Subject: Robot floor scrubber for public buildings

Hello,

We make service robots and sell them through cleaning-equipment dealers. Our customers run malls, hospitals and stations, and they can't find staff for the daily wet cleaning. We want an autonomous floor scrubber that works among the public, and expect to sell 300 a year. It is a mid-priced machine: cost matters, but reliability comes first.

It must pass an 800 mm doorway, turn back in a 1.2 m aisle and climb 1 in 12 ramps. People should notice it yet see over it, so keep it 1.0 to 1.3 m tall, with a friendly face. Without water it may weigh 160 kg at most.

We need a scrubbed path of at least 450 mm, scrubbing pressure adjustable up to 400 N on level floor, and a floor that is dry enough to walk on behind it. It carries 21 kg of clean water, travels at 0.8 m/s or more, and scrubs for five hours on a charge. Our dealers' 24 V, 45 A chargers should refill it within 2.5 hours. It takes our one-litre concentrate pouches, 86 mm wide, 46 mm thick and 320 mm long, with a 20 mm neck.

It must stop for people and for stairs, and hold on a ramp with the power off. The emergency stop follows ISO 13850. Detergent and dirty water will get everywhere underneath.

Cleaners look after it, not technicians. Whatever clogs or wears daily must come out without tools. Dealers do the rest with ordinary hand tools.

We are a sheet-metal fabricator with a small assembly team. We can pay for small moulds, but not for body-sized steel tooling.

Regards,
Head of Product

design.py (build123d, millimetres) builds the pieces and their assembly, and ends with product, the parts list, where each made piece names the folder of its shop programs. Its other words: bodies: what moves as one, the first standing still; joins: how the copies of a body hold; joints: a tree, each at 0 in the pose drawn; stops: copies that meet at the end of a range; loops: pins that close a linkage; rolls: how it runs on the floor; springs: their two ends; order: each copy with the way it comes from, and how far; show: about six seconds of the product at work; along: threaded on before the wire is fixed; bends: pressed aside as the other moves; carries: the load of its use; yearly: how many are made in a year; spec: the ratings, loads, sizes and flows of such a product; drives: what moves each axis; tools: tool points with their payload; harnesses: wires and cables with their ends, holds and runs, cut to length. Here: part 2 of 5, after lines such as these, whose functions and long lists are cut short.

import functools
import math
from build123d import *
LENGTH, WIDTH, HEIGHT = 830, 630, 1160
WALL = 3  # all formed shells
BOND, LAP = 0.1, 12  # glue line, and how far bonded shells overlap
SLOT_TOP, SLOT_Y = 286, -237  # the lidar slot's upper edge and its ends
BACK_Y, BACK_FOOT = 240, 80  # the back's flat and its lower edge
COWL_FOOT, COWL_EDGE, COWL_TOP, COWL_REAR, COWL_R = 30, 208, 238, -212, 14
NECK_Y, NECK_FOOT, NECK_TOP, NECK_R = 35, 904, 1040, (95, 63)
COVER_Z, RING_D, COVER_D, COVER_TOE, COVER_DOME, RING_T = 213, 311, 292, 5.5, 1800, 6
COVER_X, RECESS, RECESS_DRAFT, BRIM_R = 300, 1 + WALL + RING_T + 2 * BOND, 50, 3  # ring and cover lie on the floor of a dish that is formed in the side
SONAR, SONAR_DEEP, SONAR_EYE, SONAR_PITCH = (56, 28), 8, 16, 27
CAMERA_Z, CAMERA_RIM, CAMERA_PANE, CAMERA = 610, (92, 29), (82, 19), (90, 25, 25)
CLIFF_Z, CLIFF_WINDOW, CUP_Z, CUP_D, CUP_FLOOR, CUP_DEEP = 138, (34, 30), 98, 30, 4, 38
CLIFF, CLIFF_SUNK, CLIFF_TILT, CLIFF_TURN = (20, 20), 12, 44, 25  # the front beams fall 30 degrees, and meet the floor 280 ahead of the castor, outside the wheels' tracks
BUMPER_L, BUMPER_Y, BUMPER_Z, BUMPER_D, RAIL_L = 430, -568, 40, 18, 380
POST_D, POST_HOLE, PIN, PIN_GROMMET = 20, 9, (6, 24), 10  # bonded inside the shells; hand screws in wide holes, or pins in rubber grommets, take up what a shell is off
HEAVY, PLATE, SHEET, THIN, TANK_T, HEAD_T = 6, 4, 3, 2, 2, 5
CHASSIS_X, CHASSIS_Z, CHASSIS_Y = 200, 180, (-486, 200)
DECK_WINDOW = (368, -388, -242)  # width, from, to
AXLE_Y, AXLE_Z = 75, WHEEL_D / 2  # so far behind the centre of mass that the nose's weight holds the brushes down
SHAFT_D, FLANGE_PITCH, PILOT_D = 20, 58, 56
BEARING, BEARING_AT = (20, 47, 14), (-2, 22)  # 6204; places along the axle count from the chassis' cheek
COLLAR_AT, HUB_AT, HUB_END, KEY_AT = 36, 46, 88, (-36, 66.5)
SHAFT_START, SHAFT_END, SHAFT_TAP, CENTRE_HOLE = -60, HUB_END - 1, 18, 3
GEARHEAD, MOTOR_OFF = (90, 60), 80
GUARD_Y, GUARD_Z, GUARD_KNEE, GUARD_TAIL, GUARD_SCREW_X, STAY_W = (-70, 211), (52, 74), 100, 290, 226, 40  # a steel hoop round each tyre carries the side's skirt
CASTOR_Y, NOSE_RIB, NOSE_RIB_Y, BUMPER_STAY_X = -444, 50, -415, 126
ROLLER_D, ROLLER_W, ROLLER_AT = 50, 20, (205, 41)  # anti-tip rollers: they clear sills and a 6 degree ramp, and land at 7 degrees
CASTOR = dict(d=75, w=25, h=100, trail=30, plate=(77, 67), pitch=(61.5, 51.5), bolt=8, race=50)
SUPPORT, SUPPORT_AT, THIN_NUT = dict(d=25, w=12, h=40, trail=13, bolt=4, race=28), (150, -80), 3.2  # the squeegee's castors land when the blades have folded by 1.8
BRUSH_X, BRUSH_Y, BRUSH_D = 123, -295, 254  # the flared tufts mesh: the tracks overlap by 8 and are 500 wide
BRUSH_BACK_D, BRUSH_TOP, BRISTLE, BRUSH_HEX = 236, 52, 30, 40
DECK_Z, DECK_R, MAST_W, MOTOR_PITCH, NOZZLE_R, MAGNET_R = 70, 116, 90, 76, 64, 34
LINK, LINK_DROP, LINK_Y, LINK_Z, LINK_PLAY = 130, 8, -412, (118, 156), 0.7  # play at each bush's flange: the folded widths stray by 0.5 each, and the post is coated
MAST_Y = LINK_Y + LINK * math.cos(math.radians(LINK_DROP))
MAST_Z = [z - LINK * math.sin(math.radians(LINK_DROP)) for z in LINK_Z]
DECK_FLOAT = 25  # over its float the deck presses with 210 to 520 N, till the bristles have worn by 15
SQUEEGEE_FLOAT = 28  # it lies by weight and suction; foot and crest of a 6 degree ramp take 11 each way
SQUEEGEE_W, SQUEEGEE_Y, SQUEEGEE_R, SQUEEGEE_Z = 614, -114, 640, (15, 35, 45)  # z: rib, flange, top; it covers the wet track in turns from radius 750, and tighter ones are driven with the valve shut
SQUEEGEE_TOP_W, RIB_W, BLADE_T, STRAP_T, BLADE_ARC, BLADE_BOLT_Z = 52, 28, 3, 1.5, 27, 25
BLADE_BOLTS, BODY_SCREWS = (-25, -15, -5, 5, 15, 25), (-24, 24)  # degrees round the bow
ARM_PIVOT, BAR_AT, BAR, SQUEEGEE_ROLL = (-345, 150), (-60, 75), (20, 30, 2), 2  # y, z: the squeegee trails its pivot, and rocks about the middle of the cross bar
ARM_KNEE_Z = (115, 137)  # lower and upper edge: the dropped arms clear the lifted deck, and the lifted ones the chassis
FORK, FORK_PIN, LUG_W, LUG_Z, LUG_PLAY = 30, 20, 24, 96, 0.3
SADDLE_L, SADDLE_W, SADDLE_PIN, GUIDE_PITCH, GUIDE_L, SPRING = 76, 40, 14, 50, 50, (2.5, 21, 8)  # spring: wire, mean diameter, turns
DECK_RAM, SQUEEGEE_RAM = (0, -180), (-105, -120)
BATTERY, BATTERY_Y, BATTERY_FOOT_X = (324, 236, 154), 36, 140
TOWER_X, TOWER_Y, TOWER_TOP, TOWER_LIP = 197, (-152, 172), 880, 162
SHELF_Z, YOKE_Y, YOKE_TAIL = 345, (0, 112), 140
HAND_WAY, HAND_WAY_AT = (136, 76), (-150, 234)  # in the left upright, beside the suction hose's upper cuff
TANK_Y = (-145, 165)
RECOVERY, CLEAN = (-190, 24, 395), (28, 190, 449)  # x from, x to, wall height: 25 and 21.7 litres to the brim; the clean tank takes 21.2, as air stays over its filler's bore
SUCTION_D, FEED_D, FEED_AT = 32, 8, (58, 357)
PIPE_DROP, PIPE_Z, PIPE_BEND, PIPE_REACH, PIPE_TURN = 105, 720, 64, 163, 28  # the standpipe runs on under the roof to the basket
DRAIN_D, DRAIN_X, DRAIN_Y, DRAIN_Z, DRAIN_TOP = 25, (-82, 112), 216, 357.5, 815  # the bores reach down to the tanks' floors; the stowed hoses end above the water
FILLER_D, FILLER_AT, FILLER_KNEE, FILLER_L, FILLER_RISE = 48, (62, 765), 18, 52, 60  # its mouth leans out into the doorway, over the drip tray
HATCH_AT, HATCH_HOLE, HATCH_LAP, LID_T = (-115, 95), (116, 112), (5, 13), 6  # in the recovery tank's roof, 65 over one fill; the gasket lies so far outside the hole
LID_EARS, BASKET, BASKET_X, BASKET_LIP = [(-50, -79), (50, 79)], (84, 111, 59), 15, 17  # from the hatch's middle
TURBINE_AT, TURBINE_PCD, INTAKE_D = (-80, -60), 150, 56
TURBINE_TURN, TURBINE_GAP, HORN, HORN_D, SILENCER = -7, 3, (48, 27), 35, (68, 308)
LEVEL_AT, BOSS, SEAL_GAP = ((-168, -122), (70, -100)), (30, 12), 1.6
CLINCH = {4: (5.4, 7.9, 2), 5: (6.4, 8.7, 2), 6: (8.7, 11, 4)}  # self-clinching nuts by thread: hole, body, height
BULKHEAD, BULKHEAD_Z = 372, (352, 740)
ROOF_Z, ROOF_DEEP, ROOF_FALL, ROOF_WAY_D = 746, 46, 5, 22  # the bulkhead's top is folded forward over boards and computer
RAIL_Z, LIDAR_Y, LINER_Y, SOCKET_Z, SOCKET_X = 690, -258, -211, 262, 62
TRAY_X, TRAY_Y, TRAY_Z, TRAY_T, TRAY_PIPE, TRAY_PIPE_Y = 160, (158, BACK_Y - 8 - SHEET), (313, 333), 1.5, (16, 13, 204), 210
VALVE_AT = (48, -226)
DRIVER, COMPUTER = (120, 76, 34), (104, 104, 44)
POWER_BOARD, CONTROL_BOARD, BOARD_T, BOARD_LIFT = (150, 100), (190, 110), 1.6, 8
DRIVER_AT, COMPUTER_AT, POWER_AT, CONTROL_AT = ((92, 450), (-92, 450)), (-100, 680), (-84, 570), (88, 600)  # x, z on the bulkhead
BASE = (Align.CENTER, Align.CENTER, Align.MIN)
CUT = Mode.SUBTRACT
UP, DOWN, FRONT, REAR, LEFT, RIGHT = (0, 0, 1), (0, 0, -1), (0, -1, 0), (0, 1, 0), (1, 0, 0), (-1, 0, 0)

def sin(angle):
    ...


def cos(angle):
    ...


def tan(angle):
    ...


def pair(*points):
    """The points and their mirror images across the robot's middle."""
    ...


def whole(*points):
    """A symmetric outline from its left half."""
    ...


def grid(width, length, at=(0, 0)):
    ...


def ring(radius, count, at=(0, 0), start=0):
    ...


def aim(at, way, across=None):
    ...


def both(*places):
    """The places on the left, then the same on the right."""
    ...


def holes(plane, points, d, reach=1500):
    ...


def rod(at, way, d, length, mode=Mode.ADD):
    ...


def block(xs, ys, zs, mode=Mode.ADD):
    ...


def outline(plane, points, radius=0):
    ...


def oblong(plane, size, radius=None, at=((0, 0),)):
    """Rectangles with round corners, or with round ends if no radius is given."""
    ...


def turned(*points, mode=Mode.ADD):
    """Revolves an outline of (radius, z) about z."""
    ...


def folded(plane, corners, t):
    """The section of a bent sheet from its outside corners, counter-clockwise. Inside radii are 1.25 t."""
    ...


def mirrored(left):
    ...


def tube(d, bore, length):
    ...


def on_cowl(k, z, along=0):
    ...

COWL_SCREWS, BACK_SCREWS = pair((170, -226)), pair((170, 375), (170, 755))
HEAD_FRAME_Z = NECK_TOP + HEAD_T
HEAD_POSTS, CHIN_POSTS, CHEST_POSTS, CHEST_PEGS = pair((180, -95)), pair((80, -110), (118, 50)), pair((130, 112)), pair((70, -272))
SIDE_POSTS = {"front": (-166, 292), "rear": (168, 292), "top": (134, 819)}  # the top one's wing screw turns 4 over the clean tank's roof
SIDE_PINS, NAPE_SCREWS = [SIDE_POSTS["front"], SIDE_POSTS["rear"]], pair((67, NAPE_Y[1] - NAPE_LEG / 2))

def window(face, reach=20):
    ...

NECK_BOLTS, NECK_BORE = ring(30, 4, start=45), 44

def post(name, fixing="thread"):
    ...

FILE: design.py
def make_front_post():
    return post("front", "pin")


def make_rear_post():
    return post("rear", "pin")


def make_top_post():
    return post("top", "insert")


def make_chest_post():
    return post("chest", "insert")


def make_peg_post():
    return post("peg", "peg")


def make_crown_post():
    return post("crown")


def make_chin_post():
    return post("chin")


def make_jaw_post():
    return post("jaw")


# ---------------------------------------------------------------- chassis and frame
UNDER = CHASSIS_Z - PLATE
TOWER_FEET, SHELF_SCREWS = pair(*[(178, y) for y in (-120, 10, 140)]), [(y, SHELF_Z - 25) for y in (-120, 10, 140)]
BATTERY_FEET = pair((BATTERY_FOOT_X, BATTERY_Y + BATTERY[1] / 2 + 10))
SOCKET_FEET, VALVE_FEET = pair((85, 186)), [(VALVE_AT[0], VALVE_AT[1] + dy) for dy in (-21, 21)]
YOKE_SCREWS, BULKHEAD_SCREWS, RAIL_SCREWS = pair((213, 22), (213, 90)), pair((172, 372), (172, 725)), pair((172, RAIL_Z - 18))
CLIP_SCREWS = pair((172, 512))
LIDAR_SCREWS, LINER_SCREWS = grid(44, 44, (0, LIDAR_Y)), pair((112, LINER_Y - 14))
TANK_FEET = {RECOVERY: [(-140, TANK_Y[1] + 13), (-30, TANK_Y[1] + 13)], CLEAN: [(82, TANK_Y[1] + 13), (140, TANK_Y[1] + 13)]}
CABLE_WAYS, CABLE_WAY_D = pair((95, -182)), 44
HOSE_WAY, HOSE_WAY_D, SPEAKER_AT = (48, -165), 30, (60, -235)
SPEAKER_SCREWS = grid(42, 42, SPEAKER_AT)
UNIT_SCREWS = [p for at in DRIVER_AT for p in grid(DRIVER[0] + 10, DRIVER[1] - 20, at)] + grid(COMPUTER[0] + 10, COMPUTER[1] - 20, COMPUTER_AT)


BULKHEAD_Y, LINER_TIE_Z, FLANK_TIE_Z = TOWER_Y[0] - SHEET, 229, 262
TIES = {  # bridges for cable ties, by piece: place on the sheet, its normal, the way of the bundle
    "Chassis": {"wheel": ((58, -112, UNDER), DOWN, REAR), "cowl": ((178, -192, CHASSIS_Z), UP, LEFT), "brake": ((112, 186, UNDER), DOWN, RIGHT)},
    "Upright": {**{name: ((TOWER_X - SHEET, y, FLANK_TIE_Z), RIGHT, FRONT) for name, y in (("nose", -135), ("front", -45), ("rear", 90))}, "back": ((174, TOWER_Y[1], 520), REAR, DOWN),
                **{name: ((TOWER_X - SHEET, y, FLANK_TIE_Z + 26), RIGHT, REAR) for name, y in (("lead", -110), ("tail", 120))},
                "top": ((TOWER_X - SHEET, 60, 836), RIGHT, FRONT), "slope": ((TOWER_X - SHEET, -75, 784), RIGHT, FRONT), "side": ((TOWER_X, -110, 740), LEFT, UP)},
    "Slot liner": {name: ((54 + 27 * k, LINER_Y + THIN, LINER_TIE_Z), REAR, DOWN) for k, name in enumerate(("valve", "brush", "motor", "loom"))},
    "Bulkhead": {"low": ((6, BULKHEAD_Y, 415), FRONT, DOWN), "high": ((6, BULKHEAD_Y, 490), FRONT, DOWN), "row": ((100, BULKHEAD_Y, 530), FRONT, RIGHT), "crest": ((34, BULKHEAD_Y, 698), FRONT, UP),
                 "data": ((-12, BULKHEAD_Y, 455), FRONT, DOWN), "inlet": ((-146, BULKHEAD_Y, 388), FRONT, (-1, 0, 0.7))},
    "Head frame": {"head": ((70, NECK_Y + 8, HEAD_FRAME_Z), UP, LEFT)}}


def tie_holes(piece, twin=False, shift=Pos()):
    for at, out, along in TIES[piece].values():
        for place in both(aim(at, out, along))[:1 + twin]:
            holes(shift * place, [(0, -5), (0, 5)], 4.8, 5)


def board_holes(size, at=(0, 0)):
    return [(at[0] + i * (size[0] / 2 - 5), at[1] + j * (size[1] / 2 - 5)) for i in (-1, 0, 1) for j in (-1, 1)]


BOARD_SCREWS = board_holes(POWER_BOARD, POWER_AT) + board_holes(CONTROL_BOARD, CONTROL_AT)


def make_chassis():
    (nose, tail), skirt, x = CHASSIS_Y, CHASSIS_Z - 45, CHASSIS_X
    with BuildPart() as chassis:
        extrude(folded(Plane.XZ.offset(-BACK_Y), [(x, 20), (x, CHASSIS_Z), (-x, CHASSIS_Z), (-x, 20)], PLATE), BACK_Y - nose)
        heel = [(ROLLER_AT[0] + dy, ROLLER_AT[1] + dz) for dy, dz in ((-55, 21), (-20, -15), (18, -15), (18, 34), (-11, 34))]
        cheek = [(nose - 30, 250), (nose - 30, skirt), (AXLE_Y - 115, skirt), (AXLE_Y - 60, heel[0][1]), *heel, (heel[-1][0], 100), (tail, 115), (tail, 250)]
        extrude(outline(Plane.YZ, cheek, 10), x, both=True, mode=Mode.INTERSECT)
        extrude(outline(Plane.XY, whole((MAST_W / 2, nose), (MAST_W / 2, -445), (130, -445), (165, -475), (x - 12, -455), (x - 12, -425), (x + 9, -425), (x + 9, BACK_Y))), CHASSIS_Z, mode=Mode.INTERSECT)
        top = Plane.XY.offset(CHASSIS_Z)
        window(oblong(top, (DECK_WINDOW[0] - 8, DECK_WINDOW[2] - DECK_WINDOW[1]), 20, [(0, sum(DECK_WINDOW[1:]) / 2)]))
        for points, d in (([(0, SQUEEGEE_Y)], 56), ([DECK_RAM], 52), ([SQUEEGEE_RAM], 46), (CABLE_WAYS, CABLE_WAY_D), ([HOSE_WAY], HOSE_WAY_D),
                          (TOWER_FEET + BATTERY_FEET + SOCKET_FEET, CLINCH[6][0]), (COWL_SCREWS, CLINCH[5][0])):
            holes(top, points, d, 10)
        holes(Plane.YZ, [(AXLE_Y, AXLE_Z)], PILOT_D + 0.3)
        holes(Plane.YZ, grid(FLANGE_PITCH, FLANGE_PITCH, (AXLE_Y, AXLE_Z)), 9)
        holes(Plane.YZ, [ARM_PIVOT], 10)
        holes(Plane.YZ, [ROLLER_AT], 8.2)
        tie_holes("Chassis", twin=True)
    return chassis.part


def make_castor_post():
    x, high = MAST_W / 2, UNDER - CASTOR["h"]
    with BuildPart() as piece:
        extrude(folded(Plane.XZ, [(-x, high), (-x, 0), (x, 0), (x, high)], PLATE), 42, both=True)
        holes(Plane.XY, grid(*CASTOR["pitch"][::-1]), 9)
        holes(Plane.YZ, [(LINK_Y - CASTOR_Y, z - CASTOR["h"]) for z in LINK_Z], 6)
    return piece.part


def box_tube(wide, high, wall, length):
    extrude(oblong(Plane.YZ, (wide, high), 2 * wall), length / 2, both=True)
    extrude(oblong(Plane.YZ, (wide - 2 * wall, high - 2 * wall), wall), length / 2, both=True, mode=CUT)


def make_nose_rib():
    """A solid bar over the castor. With it and the water the nose bears down with 187 N m, against 490 N on the brushes 370 ahead of the axle."""
    with BuildPart() as rib:
        Box(2 * CHASSIS_X - 24, NOSE_RIB, NOSE_RIB)
    return rib.part


def make_bumper_stay():
    """Its toe lies against the cowl behind the bumper's rail, and leads a knock into the chassis."""
    toe = [tuple((on_cowl(0, z) * Pos(0, 0, -WALL)).position)[1:] for z in (COWL_FOOT + 2, 68)]
    with BuildPart() as stay:
        extrude(outline(Plane.YZ, [*toe, (-445, UNDER), (DECK_WINDOW[1] - 2, UNDER), (DECK_WINDOW[1] - 2, UNDER - 12), (-495, toe[0][1])], 3), HEAVY / 2, both=True)
    return stay.part


def make_battery_stop():
    """The battery's front feet slide into its notches, so that the battery comes out at the rear."""
    with BuildPart() as stop:
        block((-BATTERY[0] / 2, BATTERY[0] / 2), (-PLATE, 0), (0, 20))
        for x in (-BATTERY_FOOT_X, BATTERY_FOOT_X):
            block((x - 13, x + 13), (-PLATE, 0), (0, 3.8), CUT)
    return stop.part


def make_cowl_stay():
    high = UNDER - CUP_Z
    with BuildPart() as stay:
        extrude(folded(Plane.XZ, [(high, -40), (high, 0), (-14, 0)], HEAVY), 14, both=True)
        holes(Plane.XY, [(0, 0)], 5)
    return stay.part


GUARD_SCREW = (GUARD_SCREW_X, sum(GUARD_Z) / 2)


def make_wheel_guard():
    """It is bonded behind the floor of the side's dish, and comes off with the side."""
    (front, rear), foot = GUARD_Y, GUARD_SCREW_X - 14
    dish = [(COVER_X - (RECESS + WALL + BOND) / cos(COVER_TOE) + y * tan(COVER_TOE), y) for y in (front, GUARD_KNEE)]
    with BuildPart() as guard:
        extrude(folded(Plane.XY, [(foot, front), *dish, (GUARD_TAIL, rear), (foot, rear)], PLATE), (GUARD_Z[1] - GUARD_Z[0]) / 2, both=True)
        window(oblong(Plane.XZ, (11, 7), at=[(GUARD_SCREW_X, 0)]), WIDTH)
    return guard.part


def guard_stay(top):
    """Its origin lies on the chassis' cheek."""
    with BuildPart() as stay:
        extrude(outline(Plane.XZ, [(0, GUARD_Z[0]), (STAY_W, GUARD_Z[0]), (STAY_W, top), (0, top)]), HEAVY / 2, both=True)
        fillet(stay.edges().filter_by(Axis.Y).group_by(Axis.X)[-1], 6)
        holes(Plane.XZ, [(GUARD_SCREW_X - CHASSIS_X, GUARD_SCREW[1])], 6)
    return stay.part


def make_front_guard_stay():
    return guard_stay(UNDER - 8)


def make_rear_guard_stay():
    return guard_stay(GUARD_Z[1])


@functools.cache
def upright_blank():
    (front, rear), x, low = TOWER_Y, TOWER_X, BULKHEAD_Z[0]
    web = Plane.YZ.offset(x)
    with BuildPart() as upright:
        extrude(outline(web, [(front - 6, CHASSIS_Z + 9), (rear + 6, CHASSIS_Z + 9), (rear + 12, 312), (rear - 9, 335), (rear - 9, 790), (YOKE_Y[1] + 12, TOWER_TOP - 10), (YOKE_Y[0] - 12, TOWER_TOP - 10),
                              (front + 9, 765), (front + 9, 335), (front - 30, 312), (front - 30, 270)], 6), -SHEET)
        extrude(folded(Plane.XZ.offset(140), [(x - 31, CHASSIS_Z), (x, CHASSIS_Z), (x, CHASSIS_Z + 20)], SHEET), -300)
        extrude(folded(Plane.XY.offset(low), [(TOWER_LIP, front), (x, front), (x, front + 20)], SHEET), BULKHEAD_Z[1] - low)
        extrude(folded(Plane.XY.offset(low), [(x, rear - 20), (x, rear), (TOWER_LIP, rear)], SHEET), 775 - low)
        extrude(folded(Plane.XZ.offset(-YOKE_Y[0]), [(x + 26, TOWER_TOP), (x - SHEET, TOWER_TOP), (x - SHEET, TOWER_TOP - 20)], SHEET), YOKE_Y[0] - YOKE_Y[1])
        window(oblong(web, (190, 130), 25, [(10, 460), (10, 650)]), 5)
        holes(web, SHELF_SCREWS, 6.6, 5)
        holes(Plane.XY.offset(CHASSIS_Z), TOWER_FEET, 6.6, 5)
        holes(Plane.XY.offset(TOWER_TOP), YOKE_SCREWS, CLINCH[6][0], 5)
        holes(Plane.XZ.offset(-front), BULKHEAD_SCREWS + CLIP_SCREWS, CLINCH[5][0], 5)
        holes(Plane.XZ.offset(-rear), RAIL_SCREWS + BACK_SCREWS, CLINCH[5][0], 5)
        holes(web, [SIDE_POSTS["top"]], POST_HOLE, 5)
        holes(web, SIDE_PINS, PIN_GROMMET, 5)
        tie_holes("Upright")
    return upright.part


def make_left_upright():
    blank = upright_blank()
    with BuildPart() as upright:
        add(blank)
        window(oblong(Plane.YZ.offset(TOWER_X), HAND_WAY, 16, [HAND_WAY_AT]), 5)
    return upright.part


def make_right_upright():
    return mirrored(upright_blank())


def make_shelf():
    x, top = TOWER_X - SHEET, Plane.XY.offset(SHELF_Z)
    with BuildPart() as shelf:
        extrude(folded(Plane.XZ.offset(140), [(x, SHELF_Z - 37), (x, SHELF_Z), (-x, SHELF_Z), (-x, SHELF_Z - 37)], PLATE), -300)
        extrude(outline(top, whole((85, -292), (135, -235), (135, -147), (x - 12, -147), (x - 12, 167), (155, 167), (155, 190)), 3), -PLATE)
        for points, d in (([(0, SQUEEGEE_Y), SPEAKER_AT], 44), (SPEAKER_SCREWS, 3), ([(0, LIDAR_Y)], 38), (CABLE_WAYS, CABLE_WAY_D), (CHEST_PEGS[:1], 6.3), (LIDAR_SCREWS + LINER_SCREWS, 4.5),
                          (TANK_FEET[RECOVERY] + TANK_FEET[CLEAN], CLINCH[6][0])):
            holes(top, points, d, 10)
        window(oblong(top, (12, 6.3), at=CHEST_PEGS[1:]))
        window(oblong(top, (30, 40), 3, [(drain, TANK_Y[1] + 22) for drain in DRAIN_X]))
        holes(Plane.YZ, SHELF_SCREWS, CLINCH[6][0])
    return shelf.part


def make_slot_liner():
    top = SHELF_Z - PLATE
    with BuildPart() as liner:
        extrude(outline(Plane.XZ.offset(-LINER_Y), whole((228, COWL_TOP - 20), (222, SLOT_TOP + 10), (205, top - 7)), 4), -THIN)
        for x, y in LINER_SCREWS:
            extrude(folded(Plane.YZ.offset(x), [(LINER_Y + THIN, top - 20), (LINER_Y + THIN, top), (LINER_Y - 22, top)], THIN), 20, both=True)
        holes(Plane.XY, LINER_SCREWS, CLINCH[4][0])
        tie_holes("Slot liner", twin=True)
    return liner.part


def make_yoke():
    with BuildPart() as yoke:
        extrude(outline(Plane.XY, whole((60, YOKE_Y[0] - 20), (TOWER_X + 26, YOKE_Y[0] + 8), (TOWER_X + 26, YOKE_Y[1] - 8), (100, YOKE_TAIL)), 8), PLATE)
        holes(Plane.XY, YOKE_SCREWS, 6.6)
        holes(Plane.XY, CHEST_POSTS, POST_HOLE)
        holes(Plane.XY, NAPE_SCREWS, 6.6)
        holes(Plane.XY, [(x, y + NECK_Y) for x, y in NECK_BOLTS], 5.5)
        holes(Plane.XY, [(0, NECK_Y)], NECK_BORE)
    return yoke.part


NECK_L = NECK_TOP - WALL - TOWER_TOP - PLATE


def make_neck_tube():
    with BuildPart() as neck:
        turned((25, 0), (35, 0), (35, NECK_L), (25, NECK_L))
        for z in (0, NECK_L):
            holes(Plane.XY.offset(z), NECK_BOLTS, 5, 13)
            holes(Plane.XY.offset(z), NECK_BOLTS, 4.2, 16)
    return neck.part


def make_head_frame():
    with BuildPart() as frame:
        extrude(outline(Plane.XY, whole((100, -135), (195, -112), (202, 28), (135, 70), (50, 100)), 12), HEAD_T)
        holes(Plane.XY, HEAD_POSTS + CHIN_POSTS + [(x, y + NECK_Y) for x, y in NECK_BOLTS], 5.5)
        holes(Plane.XY, [(0, NECK_Y)], NECK_BORE)
        tie_holes("Head frame", shift=Pos(0, 0, -NECK_TOP))
    return frame.part


BULKHEAD_FACE = Plane.XZ.offset(-BULKHEAD_Y)
ROOF_AT = Pos(0, TOWER_Y[0], ROOF_Z) * Rot(ROOF_FALL, 0, 0)
ROOF_WAY = ROOF_AT * Pos(34, -26)


def make_bulkhead():
    with BuildPart() as bulkhead:
        y, x = TOWER_Y[0], BULKHEAD / 2
        extrude(folded(Plane.YZ, [(y, BULKHEAD_Z[0]), (y, ROOF_Z), (y - ROOF_DEEP * cos(ROOF_FALL), ROOF_Z - ROOF_DEEP * sin(ROOF_FALL))], SHEET), x, both=True)
        for side in (1, -1):  # the roof's corners clear the bands
            window(outline(Plane(ROOF_AT), [(side * (x - 50), -ROOF_DEEP), (side * x, -ROOF_DEEP), (side * x, -24)]), 5)
        holes(ROOF_WAY, [(0, 0)], ROOF_WAY_D, 5)
        for points, d in ((BULKHEAD_SCREWS + CLIP_SCREWS, 5.5), (UNIT_SCREWS, CLINCH[4][0]), (BOARD_SCREWS, 4.2)):
            holes(BULKHEAD_FACE, points, d)
        tie_holes("Bulkhead")
    return bulkhead.part


SOCKET_FACE = Plane.XZ.offset(8 - BACK_Y)
SOCKET_SCREWS, TRAY_SCREWS = pair((SOCKET_X - 24, SOCKET_Z), (SOCKET_X + 24, SOCKET_Z)), pair((90, TRAY_Z[1] - 8))


def make_socket_panel():
    with BuildPart() as panel:
        extrude(folded(Plane.YZ, [(175, CHASSIS_Z), (BACK_Y - 8, CHASSIS_Z), (BACK_Y - 8, TRAY_Z[1])], SHEET), SOCKET_X + 42, both=True)
        holes(Plane.XY, SOCKET_FEET, 6.6)
        holes(SOCKET_FACE, pair((SOCKET_X, SOCKET_Z)), 34)
        holes(SOCKET_FACE, SOCKET_SCREWS + TRAY_SCREWS, 4.5)
        holes(Plane.XY, [(0, TRAY_PIPE_Y)], TRAY_PIPE[0] + 2)
    return panel.part


def make_drip_tray():
    """It lies under filler, hatch and drains and over the battery's plugs; its pipe leads what is spilt to the floor."""
    (front, rear), (low, high) = TRAY_Y, TRAY_Z
    with BuildPart() as tray:
        extrude(folded(Plane.YZ, [(front, high), (front, low), (rear, low), (rear, high)], TRAY_T), TRAY_X, both=True)
        holes(Plane.XY, [(0, TRAY_PIPE_Y)], TRAY_PIPE[0] + 0.2)
        holes(SOCKET_FACE, TRAY_SCREWS, 4.5, 10)
    return tray.part


def make_tray_end():
    with BuildPart() as end:
        block((-TRAY_T / 2, TRAY_T / 2), TRAY_Y, TRAY_Z)
        fillet(end.edges().filter_by(Axis.X), 2)
    return end.part


def make_tray_pipe():
    return tube(*TRAY_PIPE)


POUCH_X, POUCH_Y, DOSING_WAY = -20, 208, (70, 201)


def make_hose_rail():
    y = TOWER_Y[1]
    with BuildPart() as rail:
        extrude(folded(Plane.YZ, [(BACK_Y - 6, RAIL_Z), (y, RAIL_Z), (y, RAIL_Z - 20)], THIN), max(DRAIN_X) + 30, both=True)
        extrude(oblong(Plane.XZ.offset(-y), (368, 22), 4, [(0, RAIL_Z - 18)]), -THIN)
        holes(Plane.XZ, RAIL_SCREWS, 5.5)
        holes(Plane.XY, [DOSING_WAY], PIN_GROMMET)
        holes(Plane.XY, [(x, DRAIN_Y) for x in DRAIN_X], DRAIN_D + 6.4)
        window(oblong(Plane.XY.offset(RAIL_Z), (DRAIN_D + 4, 60), at=[(x, DRAIN_Y + 25) for x in DRAIN_X]))  # the hoses squeeze out here
        window(oblong(Plane.XY.offset(RAIL_Z), (20.4, 80.4), at=[(POUCH_X, POUCH_Y + 30)]))
    return rail.part


# ---------------------------------------------------------------- tanks
def tank_top_z(tank):
    return SHELF_Z + TANK_T + tank[2] + SHEET


def tank_wall(tank, drain=0, openings=()):
    (x0, x1, high), (y0, y1) = tank, TANK_Y
    with BuildPart() as wall:
        corners = [(x1, y0 + TANK_T), (x1, y1), (x0, y1)] if drain else [(x0, y1 - TANK_T), (x0, y0), (x1, y0)]
        extrude(folded(Plane.XY.offset(SHELF_Z + TANK_T), corners, TANK_T), high)
        if drain:
            holes(Plane.XZ, [(drain, DRAIN_Z)], DRAIN_D - 3)
            block((drain - 5, drain + 5), TANK_Y, (SHELF_Z, DRAIN_Z), CUT)
        for at, d in openings:
            holes(Plane.XZ, [at], d + 0.2)
    return wall.part


def tank_floor(tank):
    (x0, x1, high), (y0, y1), floor = tank, TANK_Y, Plane.XY.offset(SHELF_Z)
    with BuildPart() as plate:
        block((x0, x1), (y0, y1), (SHELF_Z, SHELF_Z + TANK_T))
        extrude(oblong(floor, (24, 40), 4, [(x, y - 9) for x, y in TANK_FEET[tank]]), TANK_T)
        if tank == RECOVERY:
            holes(floor, [(0, SQUEEGEE_Y)], SUCTION_D + 0.2)
        holes(floor, TANK_FEET[tank], 6.6)
    return plate.part


def tank_top(tank, level):
    block(tank[:2], TANK_Y, (tank_top_z(tank) - SHEET, tank_top_z(tank)))
    holes(Plane.XY, [level], 20.5)


def make_recovery_tank_front():
    return tank_wall(RECOVERY)


def make_recovery_tank_rear():
    return tank_wall(RECOVERY, DRAIN_X[0])


def make_recovery_tank_floor():
    return tank_floor(RECOVERY)


TURBINE_STUDS = ring(TURBINE_PCD / 2, 4, TURBINE_AT, TURBINE_TURN)
LID_STUDS = [(HATCH_AT[0] + x, HATCH_AT[1] + y) for x, y in LID_EARS]

def make_recovery_tank_top():
    with BuildPart() as top:
        tank_top(RECOVERY, LEVEL_AT[0])
        roof = Plane.XY.offset(tank_top_z(RECOVERY))
        extrude(oblong(roof, (28, 36), 6, [(LID_STUDS[1][0], TANK_Y[1])]), -SHEET)
        window(oblong(roof, HATCH_HOLE, 2, [HATCH_AT]))
        for side in (-1, 1):  # two noses keep the basket before the pipe
            rod((HATCH_AT[0] + BASKET_X - BASKET[0] / 2 - 4.5, HATCH_AT[1] + side * HATCH_HOLE[1] / 2, roof.origin.Z), DOWN, 8, SHEET)
        holes(Plane.XY, [TURBINE_AT], INTAKE_D)
        with Locations((TURBINE_AT[0] + INTAKE_D / 2, TURBINE_AT[1], tank_top_z(RECOVERY))):
            Box(6, 6, 3 * SHEET, mode=CUT)  # keys the float's cage
    return top.part


def make_pipe_stay():
    """It hangs from the roof, astride the standpipe."""
    drop = tank_top_z(RECOVERY) - SHEET - PIPE_Z
    with BuildPart() as stay:
        block((-26, 26), (-drop - 8, 0), (0, TANK_T))
        window(oblong(Plane.XY, (SUCTION_D + 0.6, SUCTION_D + 40.6), at=[(0, -drop - 20)]))
    return stay.part


def make_debris_basket():
    """It hangs in the hatch by four ears. The standpipe blows in over its low front, and its blind rear wall breaks the spray."""
    wide, long, deep = BASKET
    x, y = wide / 2, long / 2
    with BuildPart() as basket:
        extrude(folded(Plane.XZ, [(-x, 0), (-x, -deep), (x, -deep), (x, 0)], TRAY_T), y - 5, both=True)
        extrude(folded(Plane.YZ, [(-y, BASKET_LIP - deep), (-y, -deep), (y, -deep), (y, -SHEET - 1)], TRAY_T), x - 4, both=True)
        for start in (-x, x - TRAY_T):
            extrude(outline(Plane.YZ.offset(start), whole((y, 5 - deep), (y, 0), (y + 4.5, 0), (y + 4.5, 2.5))), TRAY_T)
        window(oblong(Plane.XY.offset(-deep), (wide - 22, 3), at=[(0, 7 * k) for k in range(-6, 7)]), 5)
        window(oblong(Plane.YZ, (3, 26), at=[(7 * k, 24 - deep) for k in range(-6, 7)]), wide)
        window(oblong(Plane.YZ, (40, 12), at=[(0, -9)]), wide)  # for the fingertips
    return basket.part


def hatch_outline(lap):
    return oblong(Plane.XY, [size + 2 * lap for size in HATCH_HOLE], lap)


def make_recovery_tank_lid():
    with BuildPart() as lid:
        extrude(hatch_outline(HATCH_LAP[1]), LID_T)
        extrude(oblong(Plane.XY, (26, 42), 10, [(x, y - math.copysign(10, y)) for x, y in LID_EARS]), LID_T)
        holes(Plane.XY, LID_EARS, 6.6)
    return lid.part


def make_clean_tank_front():
    return tank_wall(CLEAN)


def make_clean_tank_rear():
    return tank_wall(CLEAN, DRAIN_X[1], [(FILLER_AT, FILLER_D), (FEED_AT, FEED_D)])


def make_clean_tank_floor():
    return tank_floor(CLEAN)


def make_clean_tank_top():
    with BuildPart() as top:
        tank_top(CLEAN, LEVEL_AT[1])
    return top.part


PIPE_RISE, SPIGOT_L, SPIGOT_SUNK = PIPE_Z - SHELF_Z + PIPE_DROP, 30, 4


def make_standpipe():
    with BuildPart() as pipe:
        with BuildLine(Plane.YZ):
            FilletPolyline((0, 0), (0, PIPE_RISE), (PIPE_REACH, PIPE_RISE), radius=PIPE_BEND)
        with BuildSketch():
            Circle(SUCTION_D / 2)
            Circle(SUCTION_D / 2 - TRAY_T, mode=CUT)
        sweep()
    return pipe.part


def make_suction_spigot():
    return tube(SUCTION_D, SUCTION_D - 3, SPIGOT_L + SPIGOT_SUNK)


def make_drain_spigot():
    return tube(DRAIN_D, DRAIN_D - 3, SPIGOT_L - SPIGOT_SUNK)


def make_feed_spigot():
    return tube(FEED_D, FEED_D - 2, SPIGOT_L)


def make_switch_boss():
    return tube(BOSS[0], 20, BOSS[1])


# ---------------------------------------------------------------- wheel bearings
HOUSING_L, SEAL_W, SEAL_LEAD = 44, 7, 1.5  # the seal's lip rides up a cone on the shaft's collar
SEAT_D, JOURNAL_D = BEARING[1] - 0.02, SHAFT_D + 0.01  # N7 and k6 for the 6204's rings


def make_bearing_housing():
    seat, (near, far) = SEAT_D / 2, BEARING_AT
    with BuildPart() as housing:
        turned((seat + 0.5, -3.5), (PILOT_D / 2 - 0.5, -3.5), (PILOT_D / 2, -3), (PILOT_D / 2, 0), (49, 0), (49, 9), (48, 10), (31, 10), (31, HOUSING_L - 1), (30, HOUSING_L),
               (seat + 0.5, HOUSING_L), (seat, HOUSING_L - 1), (seat, far), (seat - 3, far), (seat - 3, near + BEARING[2]), (seat, near + BEARING[2]), (seat, -3))
        holes(Plane.XY, grid(FLANGE_PITCH, FLANGE_PITCH), 9)
    return housing.part


KEY, KEY_DEEP, CLIP_GROOVE = (6, 36), 3.5, (19, 1.3)  # DIN 6885 A; DIN 471


def keyways():
    return oblong(Plane.YZ.offset(SHAFT_D / 2 - KEY_DEEP), KEY, at=[(0, z) for z in KEY_AT])


def make_wheel_shaft():
    r, end, clip = SHAFT_D / 2, SHAFT_END, BEARING_AT[0]
    with BuildPart() as shaft:
        turned((0, SHAFT_START + CENTRE_HOLE), (CENTRE_HOLE * tan(30), SHAFT_START), (r - 1, SHAFT_START), (r, SHAFT_START + 1), (r, clip - CLIP_GROOVE[1]), (CLIP_GROOVE[0] / 2, clip - CLIP_GROOVE[1]), (CLIP_GROOVE[0] / 2, clip),
               (JOURNAL_D / 2, clip), (JOURNAL_D / 2, COLLAR_AT), (12, COLLAR_AT), (12.5, COLLAR_AT + 1), (12.5, HUB_AT - SEAL_LEAD), (12, HUB_AT), (r, HUB_AT), (r, end - 1), (r - 1, end), (0, end))
        extrude(keyways(), KEY[0], mode=CUT)
        rod((0, 0, end), DOWN, 8, SHAFT_TAP, CUT)
        rod((0, 0, end), DOWN, 6.8, SHAFT_TAP + 4, CUT)
    return shaft.part


# ---------------------------------------------------------------- brush deck and squeegee
BRUSHES = pair((BRUSH_X, BRUSH_Y))
MOTOR_SCREWS = [p for at in BRUSHES for p in grid(MOTOR_PITCH, MOTOR_PITCH, at)]
GUIDES = [(DECK_RAM[0], DECK_RAM[1] + side * GUIDE_PITCH / 2) for side in (-1, 1)]
NOZZLES = pair((BRUSH_X, BRUSH_Y + NOZZLE_R))
LINK_X = MAST_W / 2 + LINK_PLAY + 1  # inside of a link's leg, on its bush's flange
ARM_X = CHASSIS_X - PLATE - 1 - LINK_PLAY
BOW, CARRIER_TOP = (0, SQUEEGEE_Y - SQUEEGEE_R), SQUEEGEE_Z[2] + PLATE
GASKET_SEAT, INSERT = (SUCTION_D + 0.6, SPIGOT_SUNK + 2), (7, 6, 12.7)


def make_deck():
    top = Plane.XY.offset(DECK_Z)
    with BuildPart() as deck:
        with BuildSketch(top):
            with Locations(*BRUSHES):
                Circle(DECK_R)
            add(outline(Plane.XY, whole((60, BRUSH_Y - 55), (BRUSH_X, BRUSH_Y + DECK_R - 4), (22, DECK_RAM[1] + SADDLE_L / 2))))
        extrude(amount=-HEAVY)
        for points, d in ((BRUSHES, 50.3), (MOTOR_SCREWS + NOZZLES + GUIDES, 6), (VALVE_FEET, 4)):
            holes(top, points, d)
    return deck.part


def make_deck_mast():
    x, top = MAST_W / 2, MAST_Z[1] + 8
    with BuildPart() as mast:
        extrude(folded(Plane.XZ.offset(-MAST_Y), [(-x, top), (-x, DECK_Z), (x, DECK_Z), (x, top)], PLATE), 22, both=True)
        holes(Plane.YZ, [(MAST_Y, z) for z in MAST_Z], 6)
    return mast.part


def make_lift_link():
    x = LINK_X + PLATE
    with BuildPart() as link:
        extrude(folded(Plane.XZ.offset(-LINK / 2), [(x, -8), (x, 22), (-x, 22), (-x, -8)], PLATE), 25, both=True)
        for start in (LINK_X, -x):
            extrude(oblong(Plane.YZ.offset(start), (LINK + 22, 22), at=[(LINK / 2, 0)]), PLATE)
        holes(Plane.YZ, [(0, 0), (LINK, 0)], 10)
    return link.part


SADDLE_H = GUIDE_L - DECK_FLOAT
CHANNEL = whole((SADDLE_W / 2, 0), (SADDLE_W / 2, SADDLE_H), (SADDLE_W / 2 - PLATE, SADDLE_H), (SADDLE_W / 2 - PLATE, PLATE))


def make_spring_saddle():
    """It presses the deck down through two springs, and lifts it by the heads of their guides."""
    with BuildPart() as saddle:
        extrude(outline(Plane.XZ, CHANNEL), SADDLE_L / 2, both=True)
        holes(Plane.YZ, [(0, SADDLE_PIN)], 6.1)
        holes(Plane.XY, [(0, side * GUIDE_PITCH / 2) for side in (-1, 1)], 8.8)
        holes(Plane.XY, [(0, 0)], 21.5)
    return saddle.part


def lug(pin):
    extrude(outline(Plane.XY, whole((LUG_W / 2, 0), (LUG_W / 2, pin + 6), (6, pin + LUG_W / 2))), PLATE)


def make_shelf_lug():
    with BuildPart() as piece:
        lug(FORK_PIN)
        holes(Plane.XY, [(0, FORK_PIN)], 6.1)
    return piece.part


def make_squeegee_lug():
    """The squeegee hangs on the slot's upper end, and rides up over bumps."""
    root, y, z = BAR_AT[0] - BAR[0] / 2, SQUEEGEE_RAM[1], LUG_Z - SQUEEGEE_FLOAT / 2
    with BuildPart() as piece:
        half = SQUEEGEE_FLOAT / 2 + 10
        extrude(outline(Plane.YZ, [(root, BAR_AT[1] - 11), (root, BAR_AT[1] + 11), (y + 6, z + half), (y - 6, z + half), (y - 12, z + half - 6), (y - 12, z - half + 6), (y - 6, z - half)]), PLATE / 2, both=True)
        window(oblong(Plane.YZ, (6.3, SQUEEGEE_FLOAT + 6), at=[(y, z)]))
    return piece.part


def make_roll_lug():
    with BuildPart() as piece:
        lug(BAR_AT[1] - CARRIER_TOP)
        holes(Plane.XY, [(0, BAR_AT[1] - CARRIER_TOP)], 8.1)
    return piece.part


HUB_HEX_H, HUB_TOP, HUB_BORE, HUB_D, MAGNET = 14, 12, 15, 84, (10, 3)
HUB_KEY, HUB_KEYWAY = (5, 20), HUB_BORE / 2 + 2.3  # DIN 6885
HUB_CONE = 9  # it finds a brush that lies 6 aside, and leaves so short a hexagon that the brush can rock and be pushed off at its rim


def make_brush_hub():
    with BuildPart() as hub:
        corner, bore = BRUSH_HEX / 2 / cos(30) - 0.6, HUB_BORE / 2
        turned((bore, -HUB_HEX_H), (corner - HUB_CONE, -HUB_HEX_H), (corner, HUB_CONE - HUB_HEX_H), (corner, 0), (bore, 0))
        with BuildSketch():
            RegularPolygon(BRUSH_HEX / 2, 6, major_radius=False)
        extrude(amount=-HUB_HEX_H, mode=Mode.INTERSECT)
        turned((bore, 0), (HUB_D / 2, 0), (HUB_D / 2, 7), (16, 7), (16, HUB_TOP), (bore + 0.5, HUB_TOP), (bore, HUB_TOP - 0.5))
        block((0, HUB_KEYWAY), (-HUB_KEY[0] / 2, HUB_KEY[0] / 2), (-HUB_HEX_H, HUB_TOP), CUT)
        holes(Plane.XY, ring(MAGNET_R, 3), MAGNET[0] + BOND, MAGNET[1])
    return hub.part


def on_bow(angle, out=0):
    return BOW[0] + (SQUEEGEE_R + out) * sin(angle), BOW[1] + (SQUEEGEE_R + out) * cos(angle)


def bow_place(angle, out, way=1):
    return aim((*on_bow(angle, out), BLADE_BOLT_Z), (way * sin(angle), way * cos(angle), 0), UP)


def bow(z, inner, outer, arc):
    """A strip along the squeegee's curve."""
    with BuildSketch(Plane.XY.offset(z)) as strip:
        with BuildLine():
            front, rear = (ThreePointArc(*[on_bow(a, out) for a in (-arc, 0, arc)]) for out in (inner, outer))
            Line(front @ 0, rear @ 0)
            Line(front @ 1, rear @ 1)
        make_face()
    return strip.sketch


def make_squeegee_body():
    rib, flange, top = SQUEEGEE_Z
    end = math.degrees(math.asin((SQUEEGEE_W - SQUEEGEE_TOP_W) / 2 / SQUEEGEE_R))
    with BuildPart() as body:
        with BuildSketch(Plane.XY.offset(flange)):
            SlotArc(Edge.make_three_point_arc(*[on_bow(a) for a in (-end, 0, end)]), SQUEEGEE_TOP_W)
        extrude(amount=top - flange, dir=UP)
        extrude(bow(rib, -RIB_W / 2, RIB_W / 2, BLADE_ARC), flange - rib, dir=UP)
        holes(Plane.XY, [(0, SQUEEGEE_Y)], RIB_W - 6)
        holes(Plane.XY.offset(top), [(0, SQUEEGEE_Y)], *GASKET_SEAT)
        holes(Plane.XY.offset(top), [on_bow(a) for a in BODY_SCREWS], INSERT[0], INSERT[2] + 1)
        for angle in BLADE_BOLTS:
            holes(bow_place(angle, 0), [(0, 0)], 4.5, RIB_W)
    return body.part


def blade(out, t, foot):
    extrude(bow(foot, out, out + t, BLADE_ARC), SQUEEGEE_Z[1] - 0.5 - foot, dir=UP)
    for angle in BLADE_BOLTS:
        holes(bow_place(angle, out), [(0, 0)], 4.5, 10)


BLADE_NOTCHES = range(-24, 25, 6)


def make_front_blade():
    with BuildPart() as piece:
        blade(-RIB_W / 2 - BLADE_T, BLADE_T, 0)
        for angle in BLADE_NOTCHES:  # water passes here
            window(oblong(Plane(bow_place(angle, -RIB_W / 2)), (18, 5), at=[(-BLADE_BOLT_Z, 0)]))
    return piece.part


def make_rear_blade():
    with BuildPart() as piece:
        blade(RIB_W / 2, BLADE_T, 0)
    return piece.part


def make_front_strap():
    with BuildPart() as piece:
        blade(-RIB_W / 2 - BLADE_T - STRAP_T, STRAP_T, SQUEEGEE_Z[0])
    return piece.part


def make_rear_strap():
    with BuildPart() as piece:
        blade(RIB_W / 2 + BLADE_T, STRAP_T, SQUEEGEE_Z[0])
    return piece.part


def make_squeegee_arm():
    """Its lower edge ends the carrier's roll."""
    (y, z), rear, top, foot = ARM_PIVOT, BAR_AT[0] + 16, BAR_AT[1] + 20, CARRIER_TOP + ARM_X * tan(SQUEEGEE_ROLL)
    with BuildPart() as arm:
        extrude(outline(Plane.YZ, [(y - 13, z + 14), (-170, ARM_KNEE_Z[1]), (-125, top), (rear, top), (rear, foot), (-140, foot), (-185, ARM_KNEE_Z[0]), (y - 13, z - 11)], 6), HEAVY / 2, both=True)
        holes(Plane.YZ, [ARM_PIVOT], 6)
    return arm.part


def make_squeegee_bar():
    with BuildPart() as bar:
        box_tube(*BAR, 2 * (ARM_X - HEAVY))
        holes(Plane.XZ, [(0, 0)], 8.1)
    return bar.part


def make_squeegee_carrier():
    """Its upturned edge lies behind the cross bar, and takes a knock on the squeegee's end."""
    z, rear = SQUEEGEE_Z[2], BAR_AT[0] + FORK / 2 - LUG_PLAY
    with BuildPart() as carrier:
        extrude(folded(Plane.YZ, [(SQUEEGEE_Y - 10, z), (rear, z), (rear, BAR_AT[1] + 12)], PLATE), SUPPORT_AT[0] + 20, both=True)
        extrude(bow(z, -20, 26, BODY_SCREWS[1] + 1.2), PLATE, dir=UP)
        for points, d in (([(0, SQUEEGEE_Y)], SUCTION_D + 0.2), ([on_bow(a) for a in BODY_SCREWS], 8), (pair(SUPPORT_AT), 6.6)):
            holes(Plane.XY, points, d)
        holes(Plane.XZ, [(0, BAR_AT[1])], 8.1)
    return carrier.part


# ---------------------------------------------------------------- boards
def bare_board(size):
    with BuildPart() as board:
        Box(*size, BOARD_T, align=BASE)
        holes(Plane.XY, board_holes(size), 3.2)
    return board.part


def make_power_board():
    return bare_board(POWER_BOARD)


def make_control_board():
    return bare_board(CONTROL_BOARD)


# ---------------------------------------------------------------- bought parts, drawn to their outside sizes
PLUGS = {  # width, height and depth of the socket's mouth
    "SB175": (54, 25, 22), "XT90": (21, 10, 10), "XT60": (15.5, 8.2, 8), "MR60": (19, 8, 8), "RJ45": (11.7, 6.6, 13), "USB-A": (12, 4.5, 12), "USB-C": (8.3, 2.4, 6.5), "JST GH 4": (6.2, 4.2, 3),
    "JST XH 2": (7.3, 5.7, 5), "JST XH 3": (9.8, 5.7, 5), "JST XH 4": (12.3, 5.7, 5), "Micro-Fit 2x1": (6.9, 3.9, 6), "Micro-Fit 2x3": (9.9, 6.9, 6), "Micro-Fit 2x5": (15.9, 6.9, 6)}
LAMP, SONAR_BODY, EYE_BODY, RING_LAMP_R, HEART_DEEP, STOP_DEEP = (30, 9, 6), (50, 22, 12), (60, 56, 6), (135, 142), 30, 44
SOCKETS = {  # by unit, in its own coordinates: plug or kind of end, place, way out, way of the row of pins
    "Battery": {"load": ("SB175", (75, BATTERY[1] / 2 + 14, 82), RIGHT, UP), "charge": ("XT90", (140, BATTERY[1] / 2 - 1.5, 70), REAR, UP),
                "gauge": ("M8 3", (146, BATTERY[1] / 2 - 1.5, 118), REAR, UP)},
    "Isolator": {"in": ("ring M6", (15, 0, -29), LEFT, DOWN), "out": ("ring M6", (-15, 0, -29), RIGHT, DOWN)},
    "Charging socket": {"poles": ("screw", (30, 4, -13), LEFT, REAR), "interlock": ("lead", (30, -16, -13), LEFT, UP)},
    "Motor driver": {"supply": ("XT60", (24, DRIVER[1] / 2, 20), REAR, LEFT), "CAN": ("JST XH 3", (48, DRIVER[1] / 2, 20), REAR, LEFT), "safety": ("JST XH 4", (-48, DRIVER[1] / 2, 20), REAR, LEFT),
                     "wheel": ("MR60", (-14, -DRIVER[1] / 2, 10), FRONT, LEFT), "encoder": ("Micro-Fit 2x5", (-14, -DRIVER[1] / 2, 22), FRONT, LEFT),
                     "brush": ("MR60", (14, -DRIVER[1] / 2, 10), FRONT, LEFT), "Hall": ("Micro-Fit 2x3", (14, -DRIVER[1] / 2, 22), FRONT, LEFT)},
    "Computer": {name: (plug, (COMPUTER[0] / 2, y, 26), LEFT, REAR)
                 for name, plug, y in (("camera", "USB-A", 38), ("lidar", "RJ45", 16), ("CAN", "JST XH 3", -4), ("sound", "JST XH 2", -20), ("supply", "Micro-Fit 2x1", -38))},
    "Wheel gear motor": {"lead": ("lead", (MOTOR_OFF + 2 - GEARHEAD[0] / 2, 0, -GEARHEAD[1] - 36), RIGHT, UP), "release": ("lead", (MOTOR_OFF + 48, 0, -GEARHEAD[1] - 86), LEFT, UP)},
    "Brush gear motor": {"lead": ("lead", (0, 50, 36), REAR, LEFT)},
    "Actuator": {"end": ("lead", (-60, 0, 30), RIGHT, UP), "side": ("lead", (-22, 22, 30), REAR, LEFT)},
    "Turbine": {"lead": ("lead", (0, -42, 80), FRONT, LEFT)},
    "Pump": {"lead": ("lead", (-15, 23, 14), REAR, LEFT), "inlet": ("fitting", (-31, 0, 30), RIGHT, REAR), "dosing": ("fitting", (31, 12, 36), LEFT, REAR), "outlet": ("fitting", (15, 23, 14), REAR, LEFT)},
    "Strainer": {"inlet": ("fitting", (-22, 0, 22), RIGHT, REAR), "outlet": ("fitting", (22, 0, 22), LEFT, REAR)},
    "Water valve": {"lead": ("lead", (13, 0, 38), LEFT, UP), "inlet": ("fitting", (0, 14, 14), REAR, LEFT), "left": ("fitting", (14, 0, 12), LEFT, REAR), "right": ("fitting", (-14, 0, 12), RIGHT, REAR)},
    "Nozzle": {"inlet": ("fitting", (0, 6, 12), REAR, LEFT)},
    "Tap": {"outlet": ("fitting", (22, 0, 32), LEFT, REAR)},
    "Chemical pouch": {"outlet": ("fitting", (7, 0, 19), LEFT, REAR)},
    **dict.fromkeys(("Full switch", "Empty switch"), {"lead": ("lead", (0, 0, 18), UP, LEFT)}),
    "Lidar": {"data": ("RJ45", (-7, 0, 0), UP, REAR), "supply": ("JST XH 2", (9, 0, 0), UP, REAR)},
    "Contact strip": {"lead": ("lead", (6 - BUMPER_L / 2, BUMPER_D / 2 + 8, 0), REAR, UP)},
    "Speaker": {"lead": ("lead", (-20, 0, 22), RIGHT, UP)},
    "Depth camera": {"data": ("USB-C", (CAMERA[0] / 2, 0, CAMERA[2] / 2), LEFT, UP)},
    "Chest switch": {"contacts": ("JST XH 4", (0, 0, -HEART_DEEP), DOWN, LEFT)},
    "Stop button": {"contacts": ("JST XH 4", (0, 0, -STOP_DEEP), DOWN, LEFT)},
    **dict.fromkeys(("Body sonar", "Rear sonar"), {name: ("JST GH 4", (way[0] * SONAR_BODY[0] / 2, 0, -SONAR_DEEP - 7), way, UP) for name, way in (("A", LEFT), ("B", RIGHT))}),
    "Cowl sonar": {name: ("lead", (way[0] * SONAR_BODY[0] / 2, way[1] * SONAR_BODY[1] / 2, -SONAR_DEEP - 7), way, UP) for name, way in zip("ABCD", (LEFT, RIGHT, REAR, FRONT))},
    **dict.fromkeys(("Shoulder lamp", "Head lamp"), {name: ("JST GH 4", (way[0] * LAMP[0] / 2, 0, LAMP[2] / 2), way, REAR) for name, way in (("A", LEFT), ("B", RIGHT))}),
    "Ring lamp": {name: ("JST GH 4", (r, 0, -6), way, REAR) for name, r, way in zip("BA", RING_LAMP_R, (RIGHT, LEFT))},
    "Eye display": {name: ("JST GH 4", (x, 0, -EYE_BODY[2]), DOWN, REAR) for name, x in (("A", 20), ("B", -20))},
    **{unit: {name: (end, (-CLIFF[0] / 2, y, -12), RIGHT, REAR) for name, y in (("A", 4), ("B", -4))} for unit, end in (("Cliff sensor", "lead"), ("Rear cliff sensor", "JST GH 4"))}}


def sockets(unit):
    """Sinks a unit's sockets and water ports into it."""
    for plug, at, out, row in SOCKETS[unit].values():
        with Locations(aim(at, out, row)):
            if plug in PLUGS:
                wide, high, deep = PLUGS[plug]
                Box(wide + 0.3, high + 0.3, 2 * deep + 0.3, mode=CUT)
                if plug.startswith("XT"):
                    with Locations(*pair((wide / 4, 0, -deep - 1))):
                        Cylinder(0.22 * high, deep, align=BASE)
                elif plug.startswith("SB"):  # two flat contacts, and the wall between them
                    with Locations(*pair((wide / 4, 0, -deep - 1))):
                        Box(12, 3, deep - 4, align=BASE)
                    with Locations((0, 0, -deep - 1)):
                        Box(3, high + 1, deep, align=BASE)
            elif plug == "fitting":
                Cylinder(2, 12, mode=CUT)
            elif plug.startswith("M8"):  # the coupling nut runs down round the contacts' carrier
                Cylinder(5.7, 14.3, mode=CUT)
                Cylinder(4, 8, align=(Align.CENTER, Align.CENTER, Align.MAX))


def hexagon(flats, z0, z1, mode=Mode.ADD):
    extrude(outline(Plane.XY.offset(z0), ring(flats / 2 / cos(30), 6)), z1 - z0, mode=mode)


@functools.cache
def cap_screw(d, length):  # ISO 4762
    head, key = {3: (5.5, 2.5), 4: (7, 3), 5: (8.5, 4), 6: (10, 5), 8: (13, 6)}[d]
    with BuildPart() as screw:
        turned((0, -length), (d / 2 - 0.5, -length), (d / 2, 0.5 - length), (d / 2, 0), (head / 2, 0), (head / 2, 0.9 * d), (head / 2 - 0.1 * d, d), (0, d))
        hexagon(key, 0.45 * d, d, CUT)
    return screw.part


@functools.cache
def hex_screw(d, length):  # ISO 4017
    flats, high = {6: (10, 4)}[d]
    with BuildPart() as screw:
        turned((0, -length), (d / 2 - 0.5, -length), (d / 2, 0.5 - length), (d / 2, 0), (0, 0))
        hexagon(flats, 0, high)
    return screw.part


@functools.cache
def button_screw(d, length):  # ISO 7380
    head, high, key = {4: (7.6, 2.2, 2.5), 5: (9.5, 2.75, 3), 6: (10.5, 3.3, 4), 8: (14, 4.4, 5)}[d]
    with BuildPart() as screw:
        turned((0, -length), (d / 2 - 0.5, -length), (d / 2, 0.5 - length), (d / 2, 0), (head / 2, 0), (head / 2, 0.2 * high), (0.42 * head, 0.65 * high), (0.62 * key, high), (0, high))
        hexagon(key, 0.3 * high, high, CUT)
    return screw.part


@functools.cache
def lock_nut(d):  # ISO 10511
    flats, body, high = {4: (7, 3.2, 5), 5: (8, 4.7, 6.2), 6: (10, 5.2, 7), 8: (13, 6.8, 9.2)}[d]
    with BuildPart() as nut:
        hexagon(flats, 0, body)
        rod((0, 0, 0), UP, 0.92 * flats, high)
        holes(Plane.XY, [(0, 0)], d)
    return nut.part


def thin_nut(d, flats, high):
    with BuildPart() as nut:
        hexagon(flats, 0, high)
        holes(Plane.XY, [(0, 0)], d)
    return nut.part


def clinch_nut(d):
    hole, body, high = CLINCH[d]
    return round_part((d / 2, -0.9), (hole / 2, -0.9), (hole / 2, 0), (body / 2, 0), (body / 2, high), (d / 2, high))


@functools.cache
def shoulder_screw(d, length):  # ISO 7379
    head, high, key, thread, tail = {6: (10, 4.5, 3, 5, 9.5), 8: (13, 5.5, 4, 6, 11), 10: (16, 7, 5, 8, 13)}[d]
    with BuildPart() as screw:
        turned((0, -length - tail), (thread / 2, -length - tail), (thread / 2, -length), (d / 2 - 0.02, -length), (d / 2 - 0.02, 0), (head / 2, 0), (head / 2, high), (0, high))
        hexagon(key, high - 3, high, CUT)
    return screw.part


@functools.cache
def round_part(*points):
    with BuildPart() as piece:
        turned(*points)
    return piece.part


def make_cowl_screw():  # DIN 923
    with BuildPart() as screw:
        turned((0, -7), (2.5, -7), (2.5, 0), (3.5, 0), (3.5, 4), (5.5, 4), (5.5, 6.2), (5, 6.7), (0, 6.7))
        block((-6, 6), (-0.6, 0.6), (5.4, 7), CUT)
    return screw.part


@functools.cache
def wing_screw(d, length):  # DIN 316
    boss, wing, high = {5: (5.5, 13, 13), 6: (6.5, 16, 16)}[d]
    with BuildPart() as screw:
        turned((0, -length), (d / 2 - 0.5, -length), (d / 2, 0.5 - length), (d / 2, 0), (boss, 0), (boss - 1, high / 2), (0, high / 2))
        extrude(outline(Plane.XZ, whole((4, 1), (wing, 6), (wing, high), (6, high), (2, 5)), 2), 1.4, both=True)
    return screw.part


def make_tommy_screw():
    with BuildPart() as screw:
        turned((0, -16), (2.5, -16), (3, -15.5), (3, 0), (8, 0), (8, 3), (5, 5), (5, 34), (0, 34))
        rod((-22, 0, 29), LEFT, 6, 44)
    return screw.part


def make_filler_neck():
    with BuildPart() as neck:
        with BuildLine(Plane.YZ):
            FilletPolyline((-TANK_T, 0), (FILLER_KNEE, 0), (FILLER_KNEE + FILLER_L * cos(FILLER_RISE), FILLER_L * sin(FILLER_RISE)), radius=30)
        with BuildSketch(Plane.XZ.offset(TANK_T)):
            Circle(FILLER_D / 2)
            Circle(FILLER_D / 2 - 3, mode=CUT)
        sweep()
    return neck.part


def make_clean_tank_lid():
    r = FILLER_D / 2
    with BuildPart() as lid:
        turned((1, 0), (r, 0), (r, -14), (r + 4, -14), (r + 4, 3), (r + 3, 4), (1, 4))
        for x, y in ring(r + 3.5, 12):  # ribs for the fingers
            rod((x, y, -14), UP, 5, 16)
    return lid.part


def make_hatch_gasket():
    with BuildPart() as gasket:
        extrude(hatch_outline(HATCH_LAP[1]), 4.5)
        window(hatch_outline(HATCH_LAP[0]))
    return gasket.part


FLANGED_BUSH_BORE = 8  # shaft diameter
FLANGED_BUSH_OD = 10  # housing bore
FLANGED_BUSH_L = 7.5  # length in all, flange included
FLANGED_BUSH_FLANGE = 15  # flange diameter
FLANGED_BUSH_T = 1  # flange thickness
FLANGED_BUSH_CH = 0.8  # length of the lead-in outside


def make_flanged_bush_bush():
    with BuildPart() as bush:
        with Locations((0, 0, FLANGED_BUSH_T - FLANGED_BUSH_L)):
            Cylinder(FLANGED_BUSH_OD / 2, FLANGED_BUSH_L, align=(Align.CENTER, Align.CENTER, Align.MIN))
        chamfer(bush.edges().filter_by(GeomType.CIRCLE).sort_by(Axis.Z)[0], FLANGED_BUSH_CH, FLANGED_BUSH_CH * math.tan(math.radians(30)), reference=bush.faces().filter_by(GeomType.CYLINDER)[0])
        Cylinder(FLANGED_BUSH_FLANGE / 2, FLANGED_BUSH_T, align=(Align.CENTER, Align.CENTER, Align.MIN))
        Cylinder(FLANGED_BUSH_BORE / 2, 3 * FLANGED_BUSH_L, mode=Mode.SUBTRACT)
        rims = bush.edges().filter_by(GeomType.CIRCLE)
        chamfer(rims.group_by(Axis.Z)[-1].sort_by(SortBy.RADIUS)[0], 0.3 * FLANGED_BUSH_T)
        fillet(rims.group_by(Axis.Z)[-1].sort_by(SortBy.RADIUS)[-1], 0.2 * FLANGED_BUSH_T)
    return bush.part


def standoff(length):
    with BuildPart() as piece:
        hexagon(8, 0, length)
        rod((0, 0, 0), DOWN, 5, 6)
        rod((0, 0, length), DOWN, 5, 12, CUT)
    return piece.part


def make_speaker():
    with BuildPart() as speaker:
        extrude(oblong(Plane.XY, (52, 52), 5), 1.5)
        turned((0, 1), (24, 1), (15, 16), (20, 16), (20, 32), (0, 32))
        turned((0, 0), (22, 0), (7, 9), (0, 6), mode=CUT)
        holes(Plane.XY, grid(42, 42), 3.4)
    return speaker.part


def make_shaft_seal():  # DIN 3760 A
    return round_part((12.5, 1), (14, 1), (15, 5), (22, 5), (22, 0), (23.5, 0), (23.5, SEAL_W - 1), (23, SEAL_W), (13.5, SEAL_W), (12.5, 3))


def solid_round(d, length):
    return round_part((0, 0), (d / 2, 0), (d / 2, length), (0, length))


EXTERNAL_CIRCLIP_T = 1.2  # ring thickness
EXTERNAL_CIRCLIP_LUG = 4  # height of the lugs, across the ring
EXTERNAL_CIRCLIP_B = 2.6  # ring's width opposite the gap
EXTERNAL_CIRCLIP_HOLE = 2  # plier holes
EXTERNAL_CIRCLIP_WIDE = 4  # width of a lug, along the ring
EXTERNAL_CIRCLIP_GROOVE = 19  # groove diameter
EXTERNAL_CIRCLIP_GAP = 3.6  # gap between the lugs, fitted


def make_external_circlip_ring():
    inner = EXTERNAL_CIRCLIP_GROOVE / 2  # it sits on the groove's floor
    across = EXTERNAL_CIRCLIP_GAP / 2 + EXTERNAL_CIRCLIP_WIDE / 2  # from the middle to a plier hole
    with BuildPart() as ring:
        with BuildSketch() as flat:
            with Locations((0, 0.2 * EXTERNAL_CIRCLIP_B)):
                Circle(inner + 0.8 * EXTERNAL_CIRCLIP_B)  # off centre: the ring thins towards its lugs
            with Locations((-across, -0.6 * inner), (across, -0.6 * inner)):
                Rectangle(EXTERNAL_CIRCLIP_WIDE, inner + EXTERNAL_CIRCLIP_LUG, align=(Align.CENTER, Align.MAX))
            Circle(inner + EXTERNAL_CIRCLIP_LUG, mode=Mode.INTERSECT)
            Circle(inner, mode=Mode.SUBTRACT)
            Rectangle(EXTERNAL_CIRCLIP_GAP, inner + 2 * EXTERNAL_CIRCLIP_LUG, align=(Align.CENTER, Align.MAX), mode=Mode.SUBTRACT)
            fillet(flat.vertices(), 0.15 * EXTERNAL_CIRCLIP_B)
            down = math.sqrt((inner + EXTERNAL_CIRCLIP_LUG - EXTERNAL_CIRCLIP_HOLE) ** 2 - across**2)
            with Locations((-across, -down), (across, -down)):
                Circle(EXTERNAL_CIRCLIP_HOLE / 2, mode=Mode.SUBTRACT)  # for the pliers
        extrude(amount=EXTERNAL_CIRCLIP_T)
    return ring.part


def parallel_key(size, length):
    with BuildPart() as key:
        extrude(oblong(Plane.YZ, (size, length)), size)
    return key.part


def make_wheel_drive():
    """Flat hollow-shaft gearhead, and beside its axis the motor, its spring brake and its encoder."""
    wide, thick = GEARHEAD
    with BuildPart() as drive:
        extrude(oblong(Plane.XY, (wide + MOTOR_OFF, wide), 10, [(MOTOR_OFF / 2, 0)]), -thick)
        extrude(oblong(Plane.XY.offset(-thick), (wide - 4, wide - 4), 16, [(MOTOR_OFF, 0)]), -62)
        rod((MOTOR_OFF, 0, -thick - 62), DOWN, 76, 36)
        rod((MOTOR_OFF, 0, -thick - 98), DOWN, 52, 20)
        rod((MOTOR_OFF, 0, -thick - 68), LEFT, 8, 72)  # the brake's hand release, with its knob
        with Locations((MOTOR_OFF + 72, 0, -thick - 68)):
            Sphere(8)
        block((MOTOR_OFF + 34, MOTOR_OFF + 48), (-8, 8), (-thick - 74, -thick - 94))  # the switch that the release opens
        holes(Plane.XY, [(0, 0)], 35.2)
        holes(Plane.XY, grid(FLANGE_PITCH, FLANGE_PITCH), 8, 20)
    return drive.part


def make_drive_output():
    with BuildPart() as output:
        turned((SHAFT_D / 2 + 0.02, -1), (17.5, -1), (17.5, -GEARHEAD[1]), (SHAFT_D / 2 + 0.02, -GEARHEAD[1]))
        block((0, 12.8), (-3.02, 3.02), (0, -GEARHEAD[1]), CUT)
    return output.part
